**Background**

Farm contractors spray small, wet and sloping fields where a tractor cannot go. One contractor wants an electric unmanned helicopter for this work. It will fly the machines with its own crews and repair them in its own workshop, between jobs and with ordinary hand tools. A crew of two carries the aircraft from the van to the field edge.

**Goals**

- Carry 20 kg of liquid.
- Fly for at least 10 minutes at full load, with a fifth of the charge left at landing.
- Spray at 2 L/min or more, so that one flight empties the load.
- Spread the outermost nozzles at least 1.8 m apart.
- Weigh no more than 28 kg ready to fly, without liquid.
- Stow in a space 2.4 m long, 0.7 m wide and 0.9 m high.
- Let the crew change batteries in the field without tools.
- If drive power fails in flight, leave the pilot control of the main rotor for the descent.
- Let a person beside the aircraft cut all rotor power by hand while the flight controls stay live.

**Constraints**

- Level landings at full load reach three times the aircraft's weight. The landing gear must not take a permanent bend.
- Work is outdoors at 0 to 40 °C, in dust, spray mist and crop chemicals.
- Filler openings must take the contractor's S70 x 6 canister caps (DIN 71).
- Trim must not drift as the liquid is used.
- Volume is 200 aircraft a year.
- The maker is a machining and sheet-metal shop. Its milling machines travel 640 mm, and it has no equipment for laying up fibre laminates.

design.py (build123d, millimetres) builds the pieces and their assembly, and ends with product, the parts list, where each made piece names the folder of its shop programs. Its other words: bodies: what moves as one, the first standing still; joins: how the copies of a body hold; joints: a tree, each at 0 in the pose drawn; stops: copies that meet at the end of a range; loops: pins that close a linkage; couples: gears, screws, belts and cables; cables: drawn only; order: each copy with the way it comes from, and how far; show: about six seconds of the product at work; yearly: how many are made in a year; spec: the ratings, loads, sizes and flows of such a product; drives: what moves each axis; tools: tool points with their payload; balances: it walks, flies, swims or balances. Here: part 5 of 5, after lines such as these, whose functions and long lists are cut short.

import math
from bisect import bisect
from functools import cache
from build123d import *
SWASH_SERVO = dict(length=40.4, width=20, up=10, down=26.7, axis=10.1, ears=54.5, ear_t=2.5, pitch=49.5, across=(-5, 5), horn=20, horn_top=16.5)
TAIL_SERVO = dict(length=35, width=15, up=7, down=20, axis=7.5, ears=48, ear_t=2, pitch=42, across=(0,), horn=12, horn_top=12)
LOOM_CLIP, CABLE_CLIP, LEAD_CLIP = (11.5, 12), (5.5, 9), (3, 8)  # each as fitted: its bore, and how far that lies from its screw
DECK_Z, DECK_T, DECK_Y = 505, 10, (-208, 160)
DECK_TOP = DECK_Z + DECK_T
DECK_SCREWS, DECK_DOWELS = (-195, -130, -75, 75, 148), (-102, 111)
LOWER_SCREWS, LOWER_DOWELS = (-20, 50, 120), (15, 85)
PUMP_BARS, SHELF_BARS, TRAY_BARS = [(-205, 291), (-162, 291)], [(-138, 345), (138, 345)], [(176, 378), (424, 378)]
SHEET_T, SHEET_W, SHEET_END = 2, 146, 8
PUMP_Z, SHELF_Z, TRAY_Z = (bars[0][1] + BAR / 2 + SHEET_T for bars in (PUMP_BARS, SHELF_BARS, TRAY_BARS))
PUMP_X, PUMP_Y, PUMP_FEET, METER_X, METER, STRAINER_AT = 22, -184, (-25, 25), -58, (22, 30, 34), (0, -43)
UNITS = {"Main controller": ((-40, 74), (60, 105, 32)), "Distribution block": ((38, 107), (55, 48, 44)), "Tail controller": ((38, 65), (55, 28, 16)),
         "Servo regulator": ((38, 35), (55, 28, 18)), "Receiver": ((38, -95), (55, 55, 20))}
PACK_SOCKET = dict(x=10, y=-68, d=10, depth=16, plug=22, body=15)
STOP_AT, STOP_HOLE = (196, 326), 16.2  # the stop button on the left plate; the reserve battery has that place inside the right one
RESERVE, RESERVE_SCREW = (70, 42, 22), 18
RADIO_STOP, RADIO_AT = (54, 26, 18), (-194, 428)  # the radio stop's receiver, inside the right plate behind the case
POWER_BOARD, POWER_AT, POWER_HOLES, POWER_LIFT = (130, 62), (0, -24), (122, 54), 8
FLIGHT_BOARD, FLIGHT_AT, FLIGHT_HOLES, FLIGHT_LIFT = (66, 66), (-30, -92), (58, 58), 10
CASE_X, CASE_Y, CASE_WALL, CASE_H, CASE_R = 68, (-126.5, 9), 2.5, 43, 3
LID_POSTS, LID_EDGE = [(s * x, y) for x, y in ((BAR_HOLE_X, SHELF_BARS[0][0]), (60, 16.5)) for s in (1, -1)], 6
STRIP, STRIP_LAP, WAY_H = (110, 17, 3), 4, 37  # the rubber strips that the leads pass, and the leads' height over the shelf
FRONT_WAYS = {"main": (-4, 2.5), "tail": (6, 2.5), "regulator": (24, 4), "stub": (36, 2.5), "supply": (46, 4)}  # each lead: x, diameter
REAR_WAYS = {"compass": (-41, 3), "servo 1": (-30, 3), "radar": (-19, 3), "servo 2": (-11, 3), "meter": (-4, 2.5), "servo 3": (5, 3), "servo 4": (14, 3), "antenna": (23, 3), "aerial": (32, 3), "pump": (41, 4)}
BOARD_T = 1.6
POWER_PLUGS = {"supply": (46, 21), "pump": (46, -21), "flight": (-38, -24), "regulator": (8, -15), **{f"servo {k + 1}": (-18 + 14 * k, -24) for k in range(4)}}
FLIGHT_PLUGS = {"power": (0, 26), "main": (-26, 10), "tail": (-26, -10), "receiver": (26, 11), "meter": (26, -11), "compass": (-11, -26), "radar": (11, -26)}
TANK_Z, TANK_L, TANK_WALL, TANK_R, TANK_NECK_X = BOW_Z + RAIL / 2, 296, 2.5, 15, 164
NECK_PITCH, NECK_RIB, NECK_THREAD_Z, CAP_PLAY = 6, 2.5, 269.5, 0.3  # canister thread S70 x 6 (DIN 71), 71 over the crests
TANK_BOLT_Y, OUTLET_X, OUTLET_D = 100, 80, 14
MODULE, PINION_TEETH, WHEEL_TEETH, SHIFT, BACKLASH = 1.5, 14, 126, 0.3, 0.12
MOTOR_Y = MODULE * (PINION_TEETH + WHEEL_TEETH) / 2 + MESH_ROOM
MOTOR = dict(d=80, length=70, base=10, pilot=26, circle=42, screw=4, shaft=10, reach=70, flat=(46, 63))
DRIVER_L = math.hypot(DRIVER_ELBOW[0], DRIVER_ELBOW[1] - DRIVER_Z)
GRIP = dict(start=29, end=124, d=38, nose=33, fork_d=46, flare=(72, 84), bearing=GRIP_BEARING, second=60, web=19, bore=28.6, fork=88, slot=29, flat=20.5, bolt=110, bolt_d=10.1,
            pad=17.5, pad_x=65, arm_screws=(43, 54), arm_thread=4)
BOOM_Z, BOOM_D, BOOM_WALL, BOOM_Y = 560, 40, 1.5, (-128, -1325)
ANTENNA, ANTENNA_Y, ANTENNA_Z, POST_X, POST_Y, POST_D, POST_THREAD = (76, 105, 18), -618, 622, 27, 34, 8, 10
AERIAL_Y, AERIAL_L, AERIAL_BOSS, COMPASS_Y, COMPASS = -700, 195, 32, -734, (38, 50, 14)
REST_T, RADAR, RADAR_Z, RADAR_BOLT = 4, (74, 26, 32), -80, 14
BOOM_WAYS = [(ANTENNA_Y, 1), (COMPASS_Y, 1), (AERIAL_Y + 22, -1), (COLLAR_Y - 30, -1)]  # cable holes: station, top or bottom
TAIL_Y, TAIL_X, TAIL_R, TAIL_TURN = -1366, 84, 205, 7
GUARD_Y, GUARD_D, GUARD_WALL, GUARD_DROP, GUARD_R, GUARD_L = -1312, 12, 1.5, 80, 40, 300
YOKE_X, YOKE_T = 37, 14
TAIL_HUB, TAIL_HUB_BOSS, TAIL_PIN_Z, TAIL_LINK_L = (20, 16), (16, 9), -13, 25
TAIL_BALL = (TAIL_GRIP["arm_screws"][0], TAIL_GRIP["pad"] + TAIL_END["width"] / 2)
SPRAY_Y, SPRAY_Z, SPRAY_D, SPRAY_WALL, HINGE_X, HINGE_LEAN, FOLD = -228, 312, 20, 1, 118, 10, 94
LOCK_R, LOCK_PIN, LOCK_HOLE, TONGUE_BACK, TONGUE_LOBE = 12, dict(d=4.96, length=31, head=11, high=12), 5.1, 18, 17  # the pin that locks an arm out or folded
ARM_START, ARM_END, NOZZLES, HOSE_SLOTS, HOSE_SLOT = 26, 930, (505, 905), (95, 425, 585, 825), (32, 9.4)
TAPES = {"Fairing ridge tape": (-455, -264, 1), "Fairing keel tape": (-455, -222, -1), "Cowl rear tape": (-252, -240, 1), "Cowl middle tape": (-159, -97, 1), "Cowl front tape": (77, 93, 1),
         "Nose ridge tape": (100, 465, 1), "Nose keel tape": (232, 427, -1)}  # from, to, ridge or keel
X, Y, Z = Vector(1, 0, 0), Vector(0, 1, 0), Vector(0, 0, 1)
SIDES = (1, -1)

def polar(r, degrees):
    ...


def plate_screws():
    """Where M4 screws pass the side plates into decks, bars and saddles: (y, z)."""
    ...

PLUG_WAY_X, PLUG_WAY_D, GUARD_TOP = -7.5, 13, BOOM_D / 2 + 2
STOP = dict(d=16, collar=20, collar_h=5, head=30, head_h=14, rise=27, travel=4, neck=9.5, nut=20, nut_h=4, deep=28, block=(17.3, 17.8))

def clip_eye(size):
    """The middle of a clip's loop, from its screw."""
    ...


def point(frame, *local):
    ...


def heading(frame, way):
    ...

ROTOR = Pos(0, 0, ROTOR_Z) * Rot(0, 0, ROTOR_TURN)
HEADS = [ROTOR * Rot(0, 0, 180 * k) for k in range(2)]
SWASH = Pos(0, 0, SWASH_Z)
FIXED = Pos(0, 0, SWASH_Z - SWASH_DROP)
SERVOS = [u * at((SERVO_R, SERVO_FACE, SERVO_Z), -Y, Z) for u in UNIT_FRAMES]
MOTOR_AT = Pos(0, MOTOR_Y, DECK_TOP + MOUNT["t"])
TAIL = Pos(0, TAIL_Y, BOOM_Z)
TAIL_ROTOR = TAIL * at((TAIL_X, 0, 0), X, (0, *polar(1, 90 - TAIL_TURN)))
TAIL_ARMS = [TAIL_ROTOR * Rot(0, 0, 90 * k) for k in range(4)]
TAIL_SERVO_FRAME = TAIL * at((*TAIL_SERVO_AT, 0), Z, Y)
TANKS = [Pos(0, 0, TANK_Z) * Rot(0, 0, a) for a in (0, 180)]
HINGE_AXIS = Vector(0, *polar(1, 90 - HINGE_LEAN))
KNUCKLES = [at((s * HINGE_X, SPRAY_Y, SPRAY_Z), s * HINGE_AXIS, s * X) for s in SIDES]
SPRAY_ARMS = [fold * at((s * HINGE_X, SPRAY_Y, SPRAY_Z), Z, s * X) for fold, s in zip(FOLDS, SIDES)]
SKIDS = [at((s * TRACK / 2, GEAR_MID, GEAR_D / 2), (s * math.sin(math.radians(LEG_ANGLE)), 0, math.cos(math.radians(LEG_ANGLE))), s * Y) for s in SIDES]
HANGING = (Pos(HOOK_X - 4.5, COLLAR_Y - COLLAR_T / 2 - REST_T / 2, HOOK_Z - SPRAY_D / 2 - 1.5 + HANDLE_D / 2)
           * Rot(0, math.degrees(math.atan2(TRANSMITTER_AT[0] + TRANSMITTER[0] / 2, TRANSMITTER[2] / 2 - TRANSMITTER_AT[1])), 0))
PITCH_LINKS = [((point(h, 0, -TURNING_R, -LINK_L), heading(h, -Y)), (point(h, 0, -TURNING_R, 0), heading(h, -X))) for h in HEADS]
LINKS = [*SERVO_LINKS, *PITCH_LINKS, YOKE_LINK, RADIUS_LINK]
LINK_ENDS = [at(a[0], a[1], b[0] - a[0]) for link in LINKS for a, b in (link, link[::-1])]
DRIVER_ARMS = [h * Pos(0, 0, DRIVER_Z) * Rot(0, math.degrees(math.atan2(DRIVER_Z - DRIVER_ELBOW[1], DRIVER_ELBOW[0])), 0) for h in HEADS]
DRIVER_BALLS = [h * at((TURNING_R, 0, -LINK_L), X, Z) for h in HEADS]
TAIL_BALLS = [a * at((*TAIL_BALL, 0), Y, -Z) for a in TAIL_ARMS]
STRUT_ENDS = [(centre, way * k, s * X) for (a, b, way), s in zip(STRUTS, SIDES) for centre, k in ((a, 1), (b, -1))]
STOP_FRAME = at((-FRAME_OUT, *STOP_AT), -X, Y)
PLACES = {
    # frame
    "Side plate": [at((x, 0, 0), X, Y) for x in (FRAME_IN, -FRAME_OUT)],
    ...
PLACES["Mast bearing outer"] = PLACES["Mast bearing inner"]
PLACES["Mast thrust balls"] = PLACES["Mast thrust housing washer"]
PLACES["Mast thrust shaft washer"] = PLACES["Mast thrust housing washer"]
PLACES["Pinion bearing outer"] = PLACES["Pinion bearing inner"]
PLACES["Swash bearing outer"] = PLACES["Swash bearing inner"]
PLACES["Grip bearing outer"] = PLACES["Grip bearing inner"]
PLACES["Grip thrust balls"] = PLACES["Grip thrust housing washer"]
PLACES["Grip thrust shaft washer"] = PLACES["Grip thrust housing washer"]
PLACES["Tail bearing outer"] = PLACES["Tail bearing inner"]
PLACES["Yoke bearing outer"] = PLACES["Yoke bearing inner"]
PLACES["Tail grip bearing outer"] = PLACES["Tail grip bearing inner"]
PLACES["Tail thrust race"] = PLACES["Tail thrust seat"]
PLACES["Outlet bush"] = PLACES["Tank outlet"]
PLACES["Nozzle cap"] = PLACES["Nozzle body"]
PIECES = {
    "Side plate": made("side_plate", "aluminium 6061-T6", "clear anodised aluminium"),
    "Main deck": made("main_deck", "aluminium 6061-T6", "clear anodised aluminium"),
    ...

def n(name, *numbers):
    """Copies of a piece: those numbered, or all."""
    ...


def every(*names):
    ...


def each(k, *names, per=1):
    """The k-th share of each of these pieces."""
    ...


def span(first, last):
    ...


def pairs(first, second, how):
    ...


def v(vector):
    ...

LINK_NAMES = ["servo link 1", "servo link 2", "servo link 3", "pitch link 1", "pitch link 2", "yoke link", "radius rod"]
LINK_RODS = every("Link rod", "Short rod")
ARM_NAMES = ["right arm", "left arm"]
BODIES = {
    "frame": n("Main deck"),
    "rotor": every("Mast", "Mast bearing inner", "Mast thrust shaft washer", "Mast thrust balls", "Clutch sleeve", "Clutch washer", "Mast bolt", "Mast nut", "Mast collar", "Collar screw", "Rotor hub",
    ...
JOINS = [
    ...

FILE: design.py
    # rings are set against their shoulders with retaining compound, and come out warm
    *pairs(n("Mast bearing outer"), every("Lower deck", "Top block"), "glue"), ["Pinion bearing outer-1", "Lower deck-1", "glue"], ["Pinion-1", "Main bell-1", "glue"],
    ["Swash race-1", "Turning ring-1", "glue"], ["Swash bearing inner-1", "Turning ring-1", "glue"], ["Swash bearing outer-1", "Fixed ring-1", "glue"],
    *pairs(n("Grip bearing outer"), n("Blade grip", 1, 1, 2, 2), "glue"), *pairs(n("Tail grip bearing outer"), n("Tail grip", 1, 1, 2, 2, 3, 3, 4, 4), "glue"),
    ["Tail bearing outer-1", "Tail housing-1", "glue"], ["Yoke bearing outer-1", "Pitch yoke-1", "glue"], ["Yoke bearing inner-1", "Pitch slider-1", "glue"],
    # inner rings are push fits on ground shafts, so that mast, motors and grips draw out by hand
    *pairs(every("Mast bearing inner", "Mast thrust shaft washer"), n("Mast"), "press"), ["Pinion bearing inner-1", "Main bell-1", "press"], ["Tail bearing inner-1", "Tail bell-1", "press"],
    *pairs(n("Grip bearing inner"), n("Spindle"), "press"), *pairs(n("Tail grip bearing inner"), n("Tail spindle", 1, 1, 2, 2, 3, 3, 4, 4), "press"),
    ["Clutch-1", "Gear hub-1", "press"], ["Guide pin-1", "Tail housing-1", "press"], ["Slider bush-1", "Pitch slider-1", "press"], ["Tail pin-1", "Tail hub-1", "press"],
    *pairs(n("Frame dowel"), 2 * (n("Main deck", 1, 1) + n("Lower deck", 1, 1)), "press"), *pairs(n("Tower dowel"), n("Servo bracket", 1, 1, 2, 2, 3, 3), "press"),
    *pairs(every("Swash horn", "Tail horn"), every("Swash spline", "Tail spline"), "press"),  # pushed onto a 25-tooth spline and screwed
    *pairs(n("Head damper"), n("Rotor hub"), "press"), *pairs(n("Head damper"), n("Damper sleeve"), "press"),
    # a blade is bonded with epoxy in one go, then painted and balanced against its mate
    *[join for a, b in (("Main blade", "Blade underside"), ("Blade spar", "Main blade"), ("Blade spar", "Blade underside"), ("Root bush", "Main blade"), ("Root washer", "Blade underside")) for join in pairs(n(a), n(b), "glue")],
    *pairs(every("Boom cap", "Strut collar", "Band half", "Aerial band", "Pod right"), n("Tail boom"), "clamp"), *pairs(every("Neck ring", "Boom bush"), n("Tail boom"), "press"),
    *pairs(n("Boom grommet"), n("Tail boom"), "snap"), *pairs(n("Slot grommet"), n("Spray arm", 1, 1, 1, 1, 2, 2, 2, 2), "snap"), *pairs(n("Strut plug"), n("Strut", 1, 1, 2, 2), "glue"),
    ["Compass-1", "Tail boom-1", "glue"], ["Stub aerial-1", "Skid-1", "glue"],  # on double-sided foam tape
    *pairs(n("Cable tie"), n("Tail boom"), "tie"), *pairs(n("Tank insert"), n("Tank", 1, 1, 2, 2), "press"), *pairs(n("Pack pad"), n("Cross bar", 7, 8), "glue"),
    *pairs(every("Case wall", "Case vent"), n("Equipment shelf"), "glue"), *pairs(every("Front strip", "Rear strip"), n("Case wall"), "glue"), ["Case gasket-1", "Case lid-1", "glue"],
    *pairs(n("Outlet bush"), n("Tank"), "press"), *pairs(n("Tank outlet"), n("Outlet bush"), "press"), ["Clinch nut-1", "Equipment shelf-1", "press"],
    ["Centre tube-1", "Knuckle-2", "glue"],  # it only plugs into the right knuckle, so that this plate comes off for the main gear
    *pairs(n("Tongue"), n("Spray arm"), "glue"), *pairs(n("Arm plug"), n("Spray arm"), "press"),
    *pairs(n("Nozzle body"), n("Spray arm", 1, 1, 2, 2) + n("Centre tube"), "clamp"), *pairs(n("Battery strap") * 3, every("Battery", "Battery tray"), "tie"),
    *pairs(n("Pack plug"), n("Battery", 2, 2, 1, 1), "press"),  # sprung contacts, pulled by hand to change the packs
    # a gap-filling methacrylate bonds the covers' halves, and the seam tapes that lap them; bulkhead and pull too
    *[[f"{cover} right-1", f"{cover} left-1", "glue"] for cover in ("Fairing", "Cowl", "Nose")],
    *[[f"{tape}-1", f"{tape.split()[0]} {side}-1", "glue"] for tape in TAPES for side in ("right", "left")],
    *[[half, part, "glue"] for half in every("Nose right", "Nose left") for part in every("Nose pull", "Nose bulkhead")],
]


# ---------------------------------------------------------------- axes
def joint(name, kind, on, moves, where, axis, travel=None, **more):
    return dict(name=name, type=kind, on=on, moves=moves, at=v(where), axis=v(axis), **({"range": travel} if travel else {}), **more)


def ball_loop(a, b, where):
    return dict(type="ball", between=[a, b], at=v(where))


LINK_FEET = ["horn 1", "horn 2", "horn 3", "turning ring", "turning ring", "tail horn", "frame"]
LINK_HEADS = ["fixed ring", "fixed ring", "fixed ring", "grip 1", "grip 2", "yoke", "fixed ring"]
PIN_DRAWN = LOCK_PIN["length"] - 5  # its tip is then in the upper cheek
JOINTS = [
    joint("main rotor", "hinge", "frame", "gear", ROTOR.position, -Z),  # clockwise from above
    joint("freewheel", "hinge", "gear", "rotor", ROTOR.position, -Z, holds_by=["Clutch-1", "Clutch sleeve-1"]),  # the rollers grip under power, and let the rotor run on without it
    joint("main motor", "hinge", "frame", "motor", MOTOR_AT.position, -Z),
    *[joint(f"servo {k}", "hinge", "frame", f"horn {k}", s.position, heading(s, Z), [-45, 45]) for k, s in enumerate(SERVOS, 1)],
    joint("swash lift", "slide", "rotor", "swash ball", SWASH.position, Z, [-10, 10]),
    joint("swash", "ball", "swash ball", "turning ring", SWASH.position, Z, [-12, 12]),
    joint("swash bearing", "hinge", "turning ring", "fixed ring", FIXED.position, Z),
    *[joint(f"blade pitch {k}", "hinge", "rotor", f"grip {k}", h.position, heading(h, -X), [-16, 16]) for k, h in enumerate(HEADS, 1)],
    *[joint(f"blade fold {k}", "hinge", f"grip {k}", f"blade {k}", point(h, GRIP["bolt"], 0, 0), Z, [-90, 90], holds_by=[f"Blade grip-{k}", f"Root bush-{k}"]) for k, h in enumerate(HEADS, 1)],
    *[joint(f"driver {k}", "hinge", "rotor", f"driver arm {k}", a.position, heading(a, Y)) for k, a in enumerate(DRIVER_ARMS, 1)],
    *[joint(f"driver elbow {k}", "hinge", f"driver arm {k}", f"driver link {k}", point(a, DRIVER_L, 0, 0), heading(a, Y)) for k, a in enumerate(DRIVER_ARMS, 1)],
    *[joint(f"{name} foot", "ball", foot, name, a[0], a[1], dict(tilt=[-18, 18], lean=[-18, 18], turn=[-50, 50])) for name, foot, (a, b) in zip(LINK_NAMES, LINK_FEET, LINKS)],
    joint("tail rotor", "hinge", "frame", "tail rotor", TAIL_ROTOR.position, X),
    joint("tail servo", "hinge", "frame", "tail horn", TAIL_SERVO_FRAME.position, Z, [-11.5, 25.5]),
    joint("tail yoke", "slide", "frame", "yoke", point(TAIL, YOKE_X, 0, 0), X, [-5.25, 2.45]),
    joint("tail slider", "hinge", "yoke", "slider", point(TAIL_ROTOR, 0, 0, -TAIL_LINK_L), X),
    *[joint(f"tail pitch {k}", "hinge", "tail rotor", f"tail grip {k}", a.position, heading(a, X), [-22, 10]) for k, a in enumerate(TAIL_ARMS, 1)],
    *[joint(f"tail link {k}", "hinge", "slider", f"tail link {k}", point(a, *TAIL_BALL, -TAIL_LINK_L), heading(a, X)) for k, a in enumerate(TAIL_ARMS, 1)],
    # an arm folds only with its pin drawn; the transmitter hangs on the right arm's hook while the aircraft is parked, and is taken off before that arm folds
    *[joint(f"{name} pin", "slide", "frame", f"{name} pin", p.position, HINGE_AXIS, [0, PIN_DRAWN], comes_out=True) for name, p in zip(ARM_NAMES, PLACES["Lock pin"])],
    *[joint(f"{name} fold", "hinge", "frame", name, k.position, heading(k, Z), travel, holds_by=[f"Friction washer-{2 * i}", f"Tongue-{i}"], after={f"{name} pin": PIN_DRAWN, **first})
      for i, (name, k, travel, first) in enumerate(zip(ARM_NAMES, KNUCKLES, ([-FOLD, 0], [0, FOLD]), ({"take transmitter": 800}, {})), 1)],
    joint("take transmitter", "slide", "frame", "transmitter", HANGING.position, X, [0, 800], loose=True),
]
LOOPS = [
    *[ball_loop(name, head, b[0]) for name, head, (a, b) in zip(LINK_NAMES, LINK_HEADS, LINKS)],
    *[ball_loop(f"driver link {k}", "turning ring", p.position) for k, p in enumerate(DRIVER_BALLS, 1)],
    *[ball_loop(f"tail link {k}", f"tail grip {k}", p.position) for k, p in enumerate(TAIL_BALLS, 1)],
]
STOPS = [dict(joint="right arm fold", at=0, between=["Tongue-1", "Knuckle-1"]), dict(joint="right arm fold", at=-FOLD, between=["Spray arm-1", "Boom rest-1"]),
         dict(joint="left arm fold", at=FOLD, between=["Tongue-2", "Knuckle-2"]), dict(joint="left arm fold", at=0, between=["Spray arm-2", "Boom rest-1"])]
# The tail's pitch runs 22 degrees against the torque and 10 with it: hover takes 11, the main drive's peak 17.
# A blade weighs 0.6 kg, has its centre of mass on the pitch axis, at 28% of the chord, and pulls 5.4 kN.
DRIVES = [
    dict(joint="main rotor", by=["Main stator-1", "Main bell-1"], rated=38, peak=60, speed=7200),  # 5 and 8 kW at 10,800 rpm, through 9:1
    *[dict(joint=f"servo {k}", by=[f"Swash servo-{k}", f"Swash spline-{k}"], rated=1.7, peak=5, speed=500) for k in span(1, 3)],
    dict(joint="tail rotor", by=["Tail stator-1", "Tail bell-1"], rated=1, peak=1.9, speed=30000),
    dict(joint="tail servo", by=["Tail servo-1", "Tail spline-1"], rated=0.7, peak=2, speed=750),  # the blades' flattening moment asks 0.4 N m of it in hover
]


# ---------------------------------------------------------------- order of assembly
def put(what, way=None, travel=60):
    return [{"put": [what] if isinstance(what, str) else what, **({"from": v(Vector(way).normalized()), "travel": travel} if way else {})}]


def fit(name, *numbers, sense=1, travel=50, mate=None):
    """Screws, nuts and rings come along their own axes; those that come the same way go in one step."""
    ways = {}
    for k in numbers or span(1, len(PLACES[name])):
        ways.setdefault(tuple(v(heading(PLACES[name][k - 1], Z) * sense)), []).append(k)
    if mate:
        return [step for way, ks in ways.items() for k in ks for step in put(each(k, name, mate), way, travel)]
    return [step for way, ks in ways.items() for step in put(n(name, *ks), way, travel)]


def bearing(name, *numbers, **how):
    return fit(f"{name} inner", *numbers, mate=f"{name} outer", **how)


def group(name, steps, way, travel=100):
    return [{"group": name, "steps": steps}, *put(f"@{name}", way, travel)]


def thrust(name):
    return [f"{name} thrust {part}" for part in ("housing washer", "balls", "shaft washer")]


def link(k, way):
    along = heading(LINK_ENDS[2 * k - 2], X)
    return group(LINK_NAMES[k - 1], put(LINK_RODS[k - 1]) + put(each(2 * k - 1, "Link eye", "Link ball"), -along, 20) + put(each(2 * k, "Link eye", "Link ball"), along, 20), way, 30)


def servo_leg(k):
    out = heading(SERVOS[k - 1], Z)
    return group(f"servo leg {k}", put(f"Servo bracket-{k}") + fit("Tower dowel", 2 * k - 1, 2 * k, travel=15) + put(each(k, "Swash servo", "Swash spline"), out) + fit("Servo screw", *span(4 * k - 3, 4 * k))
                 + fit("Swash horn", k) + fit("Spline screw", k) + link(k, out) + fit("Horn screw", k), Z, 160)


def plate_with_posts(k):
    out = X * SIDES[k - 1]
    return (put(f"Side plate-{k}") + fit("Fairing post", k) + fit("Cover post", *span(4 * k - 3, 4 * k)) + fit("Post nut", *span(5 * k - 4, 5 * k))
            + put(f"Knuckle-{k}", out) + fit("Knuckle screw", 2 * k - 1, 2 * k) + fit("Knuckle nut", 2 * k - 1, 2 * k)
            + (put(every("Reserve battery", "Radio stop"), -X) + fit("Reserve screw") if k == 1 else put(every("Stop button", "Stop head"), -X) + put("Stop ring-1", X) + put("Stop contacts-1", X)))


def shelf(name, bars, screws, more):
    return group(name.lower(), put(f"{name}-1") + put(n("Cross bar", *bars), -Z) + fit("Shelf screw", *screws) + more, X, 170)


def main_grip(k):
    out = heading(HEADS[k - 1], X)
    steps = put(f"Blade grip-{k}") + bearing("Grip bearing", 2 * k - 1, sense=-1) + bearing("Grip bearing", 2 * k, travel=80) + put(f"Pitch arm-{k}", heading(HEADS[k - 1], -Y)) + fit("Arm screw", 2 * k - 1, 2 * k)
    return (fit("Head shim", k) + group(f"grip {k}", steps, out) + fit("Grip shim", k, travel=80) + put(each(k, *thrust("Grip")), out, 80)
            + fit("Spindle washer", k, travel=80) + fit("Spindle screw", k, travel=80))


def tail_grip(k):
    arm = TAIL_ARMS[k - 1]
    steps = (put(f"Tail grip-{k}") + bearing("Tail grip bearing", 2 * k - 1, sense=-1) + bearing("Tail grip bearing", 2 * k) + fit("Tail grip shim", k) + fit("Tail thrust seat", k, mate="Tail thrust race")
             + put(each(k, "Tail link", "Tail ball"), heading(arm, Y), 20) + fit("Tail ball screw", k))
    return fit("Tail hub shim", k) + group(f"tail grip {k}", steps, heading(arm, X)) + fit("Tail spindle", k, travel=70)


def tail_blade(k):
    out = heading(TAIL_ARMS[k - 1], X)
    return put(f"Tail blade-{k}", out, 30) + fit("Tail blade bolt", k) + [{"put": [f"Tail blade nut-{k}"], "path": [v(-7 * X), v(160 * out)]}]


def strut(k):
    steps = put(f"Strut-{k}")
    for end in (2 * k - 1, 2 * k):
        out = -STRUT_ENDS[end - 1][1]
        steps += put(f"Strut plug-{end}", out) + put(f"Strut stud-{end}", out) + put(each(end, "Strut eye", "Strut ball"), out)
    return group(f"strut {k}", steps, X * SIDES[k - 1])


def cover(name, numbers, inside=(), outside=()):
    """Bonded aside and taped inside; the grommets are squeezed into their holes."""
    tapes = [{"put": [f"{tape}-1" for tape in TAPES if tape.startswith(name)], "in_place": "poured"}]
    return put(f"{name} right-1") + list(inside) + put(f"{name} left-1", -X) + tapes + fit("Grommet", *numbers, travel=15) + list(outside)


def screw_on(*numbers):
    return fit("Cover washer", *numbers, travel=15) + fit("Cover screw", *numbers)


def main_blade(k):
    steps = put(f"Blade underside-{k}") + put(f"Blade spar-{k}", Z) + put(f"Main blade-{k}", Z) + fit("Root bush", k) + fit("Root washer", k)
    return group(f"blade {k}", steps, heading(HEADS[k - 1], X))


def tank(k):
    keys = [step for j in span(4 * k - 3, 4 * k) for step in put(f"Tank key-{j}", Y * PLACES["Tank key"][j - 1].position.Y, 80)]
    cap = {**fit("Tank cap", k, travel=20)[0], "lead": NECK_PITCH, "at": v(PLACES["Tank cap"][k - 1].position)}
    return group(f"tank {k}", put(f"Tank-{k}") + keys + fit("Tank insert", 2 * k - 1, 2 * k, travel=20) + [cap], X * SIDES[k - 1], 230)


def spray_arm(k):
    out = heading(SPRAY_ARMS[k - 1], X)
    steps = put(f"Spray arm-{k}") + put(f"Tongue-{k}", -out) + put(each(2 * k - 1, "Nozzle body", "Nozzle cap"), out, 520) + put(each(2 * k, "Nozzle body", "Nozzle cap"), out, 90) + put(f"Arm plug-{k}", out)
    return group(ARM_NAMES[k - 1], steps + fit("Slot grommet", *span(4 * k - 3, 4 * k), travel=15) + fit("Friction washer", 2 * k - 1, 2 * k), X * SIDES[k - 1], 220) + fit("Hinge bolt", k) + fit("Hinge nut", k) + fit("Lock pin", k, travel=35)


PER_PLATE = len(plate_screws())
DECK_COUNT = len(DECK_SCREWS) + len(LOWER_SCREWS)
SHELF_HELD = [plate_screws().index(bar) + 1 for bar in SHELF_BARS]
ORDER = [
    # the gearbox
    *put("Lower deck-1"), *bearing("Mast bearing", 1), *bearing("Pinion bearing"),
    *group("mast", put("Gear hub-1") + put("Clutch-1", Z) + put("Main gear-1", Z) + fit("Gear washer") + fit("Gear screw") + put("Clutch washer-1", -Z) + put("Clutch sleeve-1", -Z) + put("Clutch washer-2", Z)
           + put("Mast-1", Z, 80) + fit("Mast bolt", 1) + fit("Mast nut", 1) + put(every(*thrust("Mast")), Z, 260), Z),
    *group("deck", put("Main deck-1") + [step for k in span(1, 3) for step in servo_leg(k)] + fit("Tower screw", *span(1, 6))
           + group("top block", put("Top block-1") + bearing("Mast bearing", 2), Z) + fit("Tower screw", *span(7, 12)), Z, 310),
    *put("Mast collar-1", Z, 150), *fit("Collar screw", travel=20),
    # the frame
    *group("left plate", plate_with_posts(2), -X), *fit("Frame dowel", *span(5, 8)), *fit("Frame screw", *span(PER_PLATE + 1, PER_PLATE + DECK_COUNT)),
    *shelf("Pump shelf", (1, 2), span(1, 4), put(every("Pump", "Flow meter"), Z) + fit("Pump screw")),
    *shelf("Battery tray", (5, 6), span(7, 10), []),
    *put(n("Cross bar", 7, 8, 9) + n("Leg saddle", 2, 4), X, 170), *fit("Frame screw", *[PER_PLATE + k for k in span(DECK_COUNT + 1, PER_PLATE) if k not in SHELF_HELD]),
    *group("centre nozzle", put("Centre tube-1") + put(each(5, "Nozzle body", "Nozzle cap"), X, 130), X, 190),
    *group("right plate", plate_with_posts(1) + put(n("Leg saddle", 1, 3), -X) + fit("Frame screw", *span(PER_PLATE - 3, PER_PLATE)), X),
    *fit("Frame dowel", *span(1, 4)), *fit("Frame screw", *[k for k in span(1, PER_PLATE - 4) if k not in SHELF_HELD]),
    *group("landing gear", put("Leg bow-1") + put(n("Tank rail"), Y) + put("Leg bow-2", Y) + put("Skid-1", heading(SKIDS[0], -Y), 130) + put("Skid-2", heading(SKIDS[1], -Y), 130), -Z),
    *put(n("Leg cap"), -Z), *fit("Leg screw"), *put("Stub aerial-1", Z),
    # the motor drops in from above, and the electrics go in from the side as one tray; both come out of the finished frame the same way
    *group("motor", put(every("Main stator", "Main bell")) + put("Motor mount-1", -Z) + fit("Motor screw") + put("Pinion-1", -Z) + fit("Pinion screw", travel=15), Z, 110), *fit("Mount screw", travel=80),
    {"group": "electrics", "steps": put("Equipment shelf-1") + fit("Clinch nut") + put(n("Cross bar", 3, 4), -Z) + fit("Shelf screw", 5, 6) + fit("Lid post") + fit("Lid nut") + put(every(*UNITS), Z) + fit("Unit screw")
     + fit("Board post") + fit("Board damper") + fit("Board nut") + put(every("Power board", "Flight board"), Z) + fit("Board screw") + fit("Case vent")
     + group("case", put("Case wall-1") + put("Front strip-1", Y) + put("Rear strip-1", -Y), Z) + group("lid", put("Case lid-1") + put("Case gasket-1", -Z), Z) + fit("Lid screw", 2, 3, 4)},
    {"put": ["@electrics"], "path": [[0, 0, -71], [240, 0, 0]]}, *fit("Frame screw", *SHELF_HELD, *[PER_PLATE + k for k in SHELF_HELD]), *put("Strainer-1", -Z, 20),
    *fit("Cable clip", travel=15), *fit("Lid screw", 1), *fit("Loom clip", travel=15), *fit("Lead clip", travel=15), *fit("Clip screw", travel=15),
    # swashplate, boom and covers
    *group("swashplate", put("Turning ring-1") + put(every("Swash ball", "Swash race"), Z) + group("fixed ring", put("Fixed ring-1") + bearing("Swash bearing"), -Z)
           + [step for k in span(1, 2) for step in link(3 + k, PITCH_LINKS[k - 1][0][1]) + put(each(k, "Driver link", "Driver ball"), heading(HEADS[k - 1], X), 20)] + fit("Ball screw", 4, 6, 9, 10), Z, 110),
    *fit("Ball screw", 1, 2, 3), *group("swash post", put("Swash post-1") + link(7, -Y) + fit("Horn screw", 5), Y, 40), *fit("Post screw"), *fit("Ball screw", 11),
    *put(n("Boom saddle"), Z), *group("boom", put("Tail boom-1") + fit("Boom bush", travel=20), Z, 60), *put(n("Boom cap"), Z), *fit("Boom bolt", travel=80), *fit("Clocking screw"),
    *group("cowl", cover("Cowl", (2, 3, 7, 8)), Z, 340), *screw_on(2, 3, 5, 6),
    *group("fairing", cover("Fairing", (1, 6)), -Y, 1200), *screw_on(1, 4), *put("Neck ring-2", -Y, 880),
    # the head
    *group("head", put("Rotor hub-1") + fit("Head damper") + fit("Damper sleeve") + put("Spindle-1", heading(ROTOR, X), 120) + main_grip(1) + main_grip(2)
           + [step for k in span(1, 2) for step in put(f"Driver arm-{k}", heading(HEADS[k - 1], Y), 15) + fit("Pivot screw", 2 * k - 1)], Z),
    *fit("Mast bolt", 2), *fit("Mast nut", 2, travel=15), *fit("Pivot screw", 2, 4, travel=15), *fit("Ball screw", 5, 7),
    # the tail
    *put("Strut collar-1", -Y, 330), *fit("Strut collar screw"), *fit("Boom grommet", travel=15), *strut(1), *strut(2), *fit("Strut front screw"), *fit("Strut rear screw"),
    *group("rest", put("Boom rest-1") + put("Radar-1", -Y) + fit("Radar screw"), -Y), *fit("Rest screw"),
    *put(n("Band half", 2, 4, 5), Z), *put(n("Band half", 1, 3) + n("Aerial band"), -Z), *put(n("Antenna post"), Z), *fit("Band screw"), *fit("Aerial screw"),
    *put("Antenna-1", Z), *fit("Antenna screw"), *put("Compass-1", Z), *put("Aerial-1", -Z), *put("Neck ring-1", -Y, 140), {"put": n("Cable tie"), "in_place": "tied"},
    *group("tail drive", put("Tail housing-1") + put("Boom plug-1", Y) + fit("Plug screw") + bearing("Tail bearing") + put(every("Tail stator", "Tail bell"), -X, 110) + fit("Tail motor screw")
           + fit("Guide pin") + put(every("Tail servo", "Tail spline"), Z) + fit("Servo screw", 13, 14) + fit("Tail horn") + fit("Spline screw", 4), -Y),
    *put("Tail guard-1", -Z), *fit("Guard bolt", travel=60), *fit("Guard nut"),
    *group("slider", put("Pitch slider-1") + fit("Slider bush") + group("yoke", put("Pitch yoke-1") + bearing("Yoke bearing"), -X), X), *link(6, Z), *fit("Horn screw", 4), *fit("Ball screw", 8),
    *put("Pod right-1", X, 110), *put("Pod left-1", -X), *fit("Pod screw"),
    *group("tail rotor", put("Tail hub-1") + [step for k in span(1, 4) for step in tail_grip(k)], X), *fit("Tail pin", travel=22), *fit("Pivot screw", *span(5, 8), travel=15),
    *[step for k in span(1, 4) for step in tail_blade(k)],
    # tanks, spray arms, batteries, nose and blades
    *tank(1), *tank(2), *fit("Tank screw"), *put(n("Outlet bush"), -Z, 20), *put(n("Tank outlet"), -Z, 20), *spray_arm(1), *spray_arm(2),
    *fit("Pack pad", travel=15), *put(n("Battery"), Z, 130), {"put": n("Battery strap"), "in_place": "wound"}, *fit("Pack plug", travel=30),
    *group("nose", cover("Nose", (4, 5, 9, 10), put("Nose bulkhead-1", -X, 140), put("Nose pull-1", Z)), Y, 400), *fit("Thumb screw"),
    *main_blade(1), *main_blade(2), *fit("Blade bolt", travel=60), *fit("Blade washer"), *fit("Blade nut"),
    *put("Transmitter-1", X),
]


# ---------------------------------------------------------------- cables and hoses
def run(body, corners, d, place=Pos()):
    """The points of a way through these corners, each bent to a radius of a little over three diameters."""
    corners = [point(place, *c) for c in corners]
    ways = [(b - a).normalized() for a, b in zip(corners, corners[1:])]
    points = [(corners[0], ways[0])]
    for corner, before, after in zip(corners[1:], ways, ways[1:]):
        reach = 3.1 * d * math.tan(math.radians(before.get_angle(after)) / 2)
        points += [(corner - before * reach, before), (corner + after * reach, after)]
    points.append((corners[-1], ways[-1]))
    return [[body, v(p), v(way)] for k, (p, way) in enumerate(points) if k == 0 or (p - points[k - 1][0]).length > 1.5]


def cable(d, finish, *corners):
    return dict(d=d, finish=finish, through=run("frame", corners, d))


def on_unit(name, x=0, y=0, z=1):
    """A point of a cased unit, in shares of its half width, half length and height."""
    (x0, y0), (wide, long, high) = UNITS[name]
    return x0 + x * wide / 2, y0 + y * long / 2, SHELF_Z + z * high


def power_plug(name):
    return POWER_AT[0] + POWER_PLUGS[name][0], POWER_AT[1] + POWER_PLUGS[name][1], SHELF_Z + POWER_LIFT + BOARD_T


def flight_plug(name):
    return FLIGHT_AT[0] + FLIGHT_PLUGS[name][0], FLIGHT_AT[1] + FLIGHT_PLUGS[name][1], SHELF_Z + FLIGHT_LIFT + BOARD_T


def up(p, z):
    return [p, (*p[:2], z)]


def arch(a, b, z):
    return [*up(a, z), *up(b, z)[::-1]]


def on_face(name, x, z, end):
    """A point of a cased unit's front (1) or rear (-1) face."""
    return x, on_unit(name, y=end)[1], z


RISER_Y, WAY_Z, BEHIND_CASE = -112, SHELF_Z + WAY_H, -162
# the loom: eight leads round the tail motor's cable, up behind the case, through its clip under the deck and up through the deck's window
LOOM_LEADS = ["antenna", "aerial", "radar", "servo 4", "servo 2", "compass", "servo 1", "servo 3"]
LOOM_R, LOOM_FAN, LOOM_FOOT, LOOM_Z = (CABLE_CLIP[0] + LEAD_CLIP[0]) / 2, 445, 470, DECK_Z - clip_eye(LOOM_CLIP)[2]
LOOM = run("frame", [(0, BEHIND_CASE, LOOM_FOOT), (0, BEHIND_CASE, LOOM_Z), (0, RISER_Y, LOOM_Z), (0, RISER_Y, DECK_TOP)], CABLE_CLIP[0])

def forward(start, way, y):
    """From a plug in the case through the front strip, and on to a station."""
    x = FRONT_WAYS[way][0]
    return [*up(start, WAY_Z), *[(x, CASE_Y[1] - 2, WAY_Z)] * (x != start[0]), (x, y, WAY_Z)]


def aft(start, way, y):
    """The same through the rear strip."""
    x = REAR_WAYS[way][0]
    return [*up(start, WAY_Z), *[(x, CASE_Y[0] + 4, WAY_Z)] * (x != start[0]), (x, y, WAY_Z)]


def in_clip(place, size, *stations):
    """Corners in line with a clip's loop, so far ahead of it."""
    return [tuple(point(place, *clip_eye(size)) + y * Y) for y in stations]


def in_loom(d, before, after, side=0, inward=0):
    """A cable that lies so far off the loom's middle, between two ways of its own."""
    middle = [[body, v(Vector(p) + side * X + inward * X.cross(Vector(way))), way] for body, p, way in LOOM]
    first, last = middle[0][1], middle[-1][1]
    return dict(d=d, finish=BLACK, through=run("frame", [*before, *up(first, LOOM_FOOT - 10)[::-1]], d) + middle[1:-1] + run("frame", [*up(last, DECK_TOP + 12), *after], d))


def loom_lead(start, way, *after):
    """Out of the case, up behind its lid and along the loom."""
    side, inward = polar(LOOM_R, 360 * (LOOM_LEADS.index(way) + 0.5) / len(LOOM_LEADS))
    y = BEHIND_CASE - 3 * inward
    return in_loom(3, [*aft(start, way, y), (REAR_WAYS[way][0], y, WAY_Z + 22), (2 * side, y, LOOM_FAN)], after, side, inward)


def into_boom(across, high):
    """The corner before the tail boom's mouth."""
    return across, RISER_Y + 2 + high, BOOM_Z + high


def out_of_boom(way, across, high, z):
    y = BOOM_WAYS[way][0]
    return [(across, y + 90, BOOM_Z + high), (0, y + 30, BOOM_Z), (0, y, BOOM_Z), (0, y, z)]


def servo_lead(k, *stations):
    foot = point(SERVOS[k - 1], SWASH_SERVO["axis"] - SWASH_SERVO["length"], 0, -20)
    return loom_lead(power_plug(f"servo {k}"), f"servo {k}", *in_clip(PLACES["Lead clip"][k - 1], LEAD_CLIP, *stations), *up(tuple(foot), DECK_TOP + 12)[::-1])


def nozzle_hoses(k):
    """From the centre nozzle over the hinge, then inside the arm, looping out to each nozzle."""
    s, arm, name, tee = SIDES[k], SPRAY_ARMS[k], ARM_NAMES[k], SPRAY_D / 2 + 9
    dive = lambda x: [(x - 34, 0, 32), (x + 11, 0, 0)]
    climb = lambda x, nozzle: [(x - 11, 0, 0), (x + 34, 0, 32), (nozzle - 38, 0, 32), (nozzle - 24, 0, tee), (nozzle - 14, 0, tee)]
    frame = run("frame", [(s * 14, SPRAY_Y, SPRAY_Z + tee), (s * 32, SPRAY_Y, SPRAY_Z + tee), (s * 58, SPRAY_Y, SPRAY_Z + 38), (s * 74, SPRAY_Y, SPRAY_Z + 38)], 6)
    first = run(name, [(45, 0, 32), *dive(HOSE_SLOTS[0]), *climb(HOSE_SLOTS[1], NOZZLES[0])], 6, arm)
    second = run(name, [(NOZZLES[0] + 14, 0, tee), (NOZZLES[0] + 24, 0, tee), (NOZZLES[0] + 38, 0, 32), *dive(HOSE_SLOTS[2]), *climb(HOSE_SLOTS[3], NOZZLES[1])], 6, arm)
    return [dict(d=6, finish=HOSE, through=frame + first), dict(d=6, finish=HOSE, through=second)]


RED, BLACK, HOSE = "#c0281e plastic", "black rubber", "#d8d8d0 plastic"
PHASE_Z = MOTOR_AT.position.Z + MOTOR["base"] / 2
STRAINER_Z, OUTLET_Z, PUMP_HEAD_X = SHELF_Z - SHEET_T - 34, TANK_Z - 24, PUMP_X - 30
TAIL_LEAD_X = PLUG_WAY_X - 1.5
# Rails
#   44.4 V, 230 A peak: both packs, through 250 A anti-spark plugs and 16 mm2 leads, in series in the distribution unit
#     behind its 300 A contactor and 250 A fuse: main motor, 250 A controller, three 16 mm2 phases; tail motor, 40 A controller, a three-core cable through the boom
#     ahead of them, each on its own fuse: servo regulator, power board, the radio stop's receiver, and the contactor's coil, whose circuit runs through the stop button and the radio stop's contact
#   8.4 V, 20 A, 30 A peak: servo regulator, which changes over to the reserve battery if the packs drop out; through the power board's bus and 10 A latching plugs to the four servos
#   8 V, 5 A: converter on the power board; the flight board draws on it or on the servos' bus, through a diode each, and nothing flows back
#   12 V, 3 A: converter on the power board with a fuse of its own, for the pump, switched by a MOSFET that the flight board drives
#   5 V, 1 A and 3.3 V: regulators on the flight board, for the processor, gyros, barometer, receiver, compass, radar and flow meter
# The stop button or the radio stop opens the contactor: both motors are dead, and the controls stay live. The button is pressed to change packs, and released last.
# The flight board commands both controllers; the transmitter's hold switch stops motors and pump.
# Each lead through the boom ends in a sealed in-line plug, 6.5 across at the grommets and 12 at the boom plug, which passes them.
CABLES = [
    *[cable(8.5, colour, *up(tuple(point(plug, 0, 0, PACK_SOCKET["plug"])), 569), (x, 178, 569), (x, 178, 425), *up(on_unit("Distribution block", (x - 38) / 27.5, 0.5), 425)[::-1])
      for plug, colour, x in zip(PLACES["Pack plug"], (BLACK, RED, BLACK, RED), (24, 36, 48, 60))],
    *[cable(8.5, colour, (on_unit("Distribution block", -1)[0], y, 364), (on_unit("Main controller", 1)[0], y, 364)) for y, colour in ((100, RED), (115, BLACK))],
    *[cable(8.5, BLACK, on_face("Main controller", x - 50, 366, 1), (x - 50, 155, 366), (x - 50, 155, 410), (x, 176, 482), (x, 176, PHASE_Z), (x, MOTOR_Y + 37.5, PHASE_Z)) for x in (-10, 0, 10)],
    cable(3, BLACK, tuple(point(STOP_FRAME, 0, 0, -STOP["deep"])), (20, *STOP_AT), (20, 158, STOP_AT[1]), (20, 158, 375), on_face("Distribution block", 20, 375, 1)),
    cable(4, BLACK, (61, RADIO_AT[0] + RADIO_STOP[1] / 2, 412), (61, 90, 412), (61, 90, on_unit("Distribution block")[2])),
    cable(4, RED, (70, STOP_AT[0] - RESERVE[1] / 2, 345), (70, 160, 345), (70, 160, 380), (70, 70, 380), (70, 58, WAY_Z), *up(on_unit("Servo regulator", 0.7), WAY_Z)[::-1]),
    *[cable(3, colour, on_face("Distribution block", x, 380, -1), (x, on_unit("Tail controller")[1], 380), (x, *on_unit("Tail controller")[1:])) for x, colour in ((54, RED), (60, BLACK))],
    cable(4, BLACK, on_face("Distribution block", 31, 384, -1), (31, 44, 384), (31, 44, on_unit("Servo regulator")[2])),
    cable(4, BLACK, *forward(power_plug("regulator"), "regulator", 30), (FRONT_WAYS["regulator"][0], 30, on_unit("Servo regulator")[2])),
    cable(4, BLACK, *forward(power_plug("supply"), "supply", on_unit("Distribution block", y=-1)[1])),
    in_loom(5.5, [*up(on_unit("Tail controller", -0.8, 0.5), 410), *in_clip(PLACES["Cable clip"][0], CABLE_CLIP, 15, BEHIND_CASE - LID_POSTS[0][1]), (0, BEHIND_CASE, LOOM_FAN)],
            [into_boom(TAIL_LEAD_X, 5), (TAIL_LEAD_X, GUARD_Y, BOOM_Z + 5), (TAIL_LEAD_X, TAIL_Y + 22, BOOM_Z + 1)]),
    loom_lead(power_plug("servo 4"), "servo 4", into_boom(TAIL_LEAD_X, -4), *[tuple(point(TAIL, *p)) for p in
          ((TAIL_LEAD_X, 30, -4), (TAIL_LEAD_X, 18, -32), (6, -12, -34), (6, -44, -34), (6, -44, -TAIL_SERVO["down"]))]),
    servo_lead(1, -70, 41), servo_lead(2, -15, 8), servo_lead(3, -15, 8),
    cable(4, BLACK, *arch(power_plug("flight"), flight_plug("power"), 380)),
    cable(2.5, BLACK, *forward(flight_plug("main"), "main", 40), (FRONT_WAYS["main"][0], 40, 368), (FRONT_WAYS["main"][0], 50, 360), (on_unit("Main controller", 1)[0], 60, 360)),
    cable(2.5, BLACK, *forward(flight_plug("tail"), "tail", 30), *up(on_unit("Tail controller", -0.6, -0.6), WAY_Z)[::-1]),
    cable(3, BLACK, *arch(flight_plug("receiver"), on_unit("Receiver", -0.7, 0.4), 384)),
    cable(2.5, BLACK, *aft(flight_plug("meter"), "meter", BEHIND_CASE - 14), *up((METER_X + 7, PUMP_Y, PUMP_Z + METER[2]), 398)[::-1]),
    cable(4, BLACK, *aft(power_plug("pump"), "pump", PUMP_Y), (REAR_WAYS["pump"][0], PUMP_Y, PUMP_Z + 43)),
    loom_lead(on_unit("Receiver", -0.3, 0.4), "antenna", into_boom(5, 8), *out_of_boom(0, 5, 8, ANTENNA_Z)),
    loom_lead(flight_plug("compass"), "compass", into_boom(0, 11), *out_of_boom(1, 0, 11, BOOM_Z + BOOM_D / 2)),
    loom_lead(on_unit("Receiver", -0.1, 0), "aerial", into_boom(9, -4), *out_of_boom(2, 9, -4, BOOM_Z - AERIAL_BOSS - 10), (0, AERIAL_Y + 6, BOOM_Z - AERIAL_BOSS - 10)),
    loom_lead(flight_plug("radar"), "radar", into_boom(0, -11), *out_of_boom(3, 0, -11, BOOM_Z + RADAR_Z + RADAR[2] / 2)),
    cable(2.5, BLACK, *forward(on_unit("Receiver", -0.2, 0.8), "stub", 22), (52, 28, 376), (71, 28, 376), (71, 44, 362), (71, 154, 362), (66, 154, 330), (66, 154, 292), (110, 156, 292), (135, 212, 276), (200, 212, 262),
          (250, 212, 150), tuple(point(PLACES["Stub aerial"][0], 0, -6, 16))),
    # liquid: tanks, strainer, pump, flow meter, centre nozzle, arms; five nozzles give 2.4 L/min at 2 bar, and their anti-drip valves shut when the pump stops
    *[cable(8, HOSE, (s * (OUTLET_X - 20), 0, OUTLET_Z), (s * 6, 0, OUTLET_Z), (s * 6, 6, STRAINER_Z), (s * 6, STRAINER_AT[1] + 22, STRAINER_Z)) for s in SIDES],
    cable(8, HOSE, (0, STRAINER_AT[1] - 22, STRAINER_Z), (0, -95, STRAINER_Z), (PUMP_HEAD_X, -135, PUMP_Z + 30), (PUMP_HEAD_X, PUMP_Y + 27, PUMP_Z + 30)),
    cable(8, HOSE, *arch((PUMP_HEAD_X, PUMP_Y, PUMP_Z + 52), (METER_X, PUMP_Y + 8, PUMP_Z + METER[2]), 377)),
    cable(6, HOSE, *arch((METER_X, PUMP_Y - 8, PUMP_Z + METER[2]), (0, SPRAY_Y, SPRAY_Z + 22), 360)),
    *nozzle_hoses(0), *nozzle_hoses(1),
]


def fly(turns, seconds, first, second, third, tail):
    """The rotors run on while the servos go to these angles."""
    return {"move": {"main rotor": 360 * turns, "freewheel": 0, "tail rotor": 1440 * turns, "servo 1": first, "servo 2": second, "servo 3": third, "tail servo": tail}, "seconds": seconds, "steady": True}


product = {
    "name": "Electric spraying helicopter", "yearly": 200, "pieces": PIECES, "bodies": BODIES, "joins": JOINS, "joints": JOINTS, "loops": LOOPS, "stops": STOPS,
    "couples": [dict(follows="main motor", drive="main rotor", ratio=-WHEEL_TEETH / PINION_TEETH, between=["Pinion-1", "Main gear-1"])],
    "drives": DRIVES, "balances": True, "order": ORDER,
    "tools": [dict(on=f"Tank-{k}", at=v(point(t, 150, 0, 120)), payload_kg=10) for k, t in enumerate(TANKS, 1)],
    "cables": CABLES,
    "show": [{"move": {"left arm pin": PIN_DRAWN}, "seconds": 0.3}, {"move": {"left arm fold": FOLD}, "seconds": 1.1}, {"move": {"left arm pin": 0}, "seconds": 0.3},
             fly(0.5, 1, 0, 0, 0, 0), fly(1.5, 1, 22, 22, 22, 13), fly(2.5, 1, 8, 8, 26, 23), fly(3.5, 1, 22, 6, 14, -9), fly(4, 1, 0, 0, 0, 0), {"move": {"freewheel": 180}, "seconds": 0.8}],
    "spec": {"grams": 26400, "volts": 44.4, "watts": 5450},
}
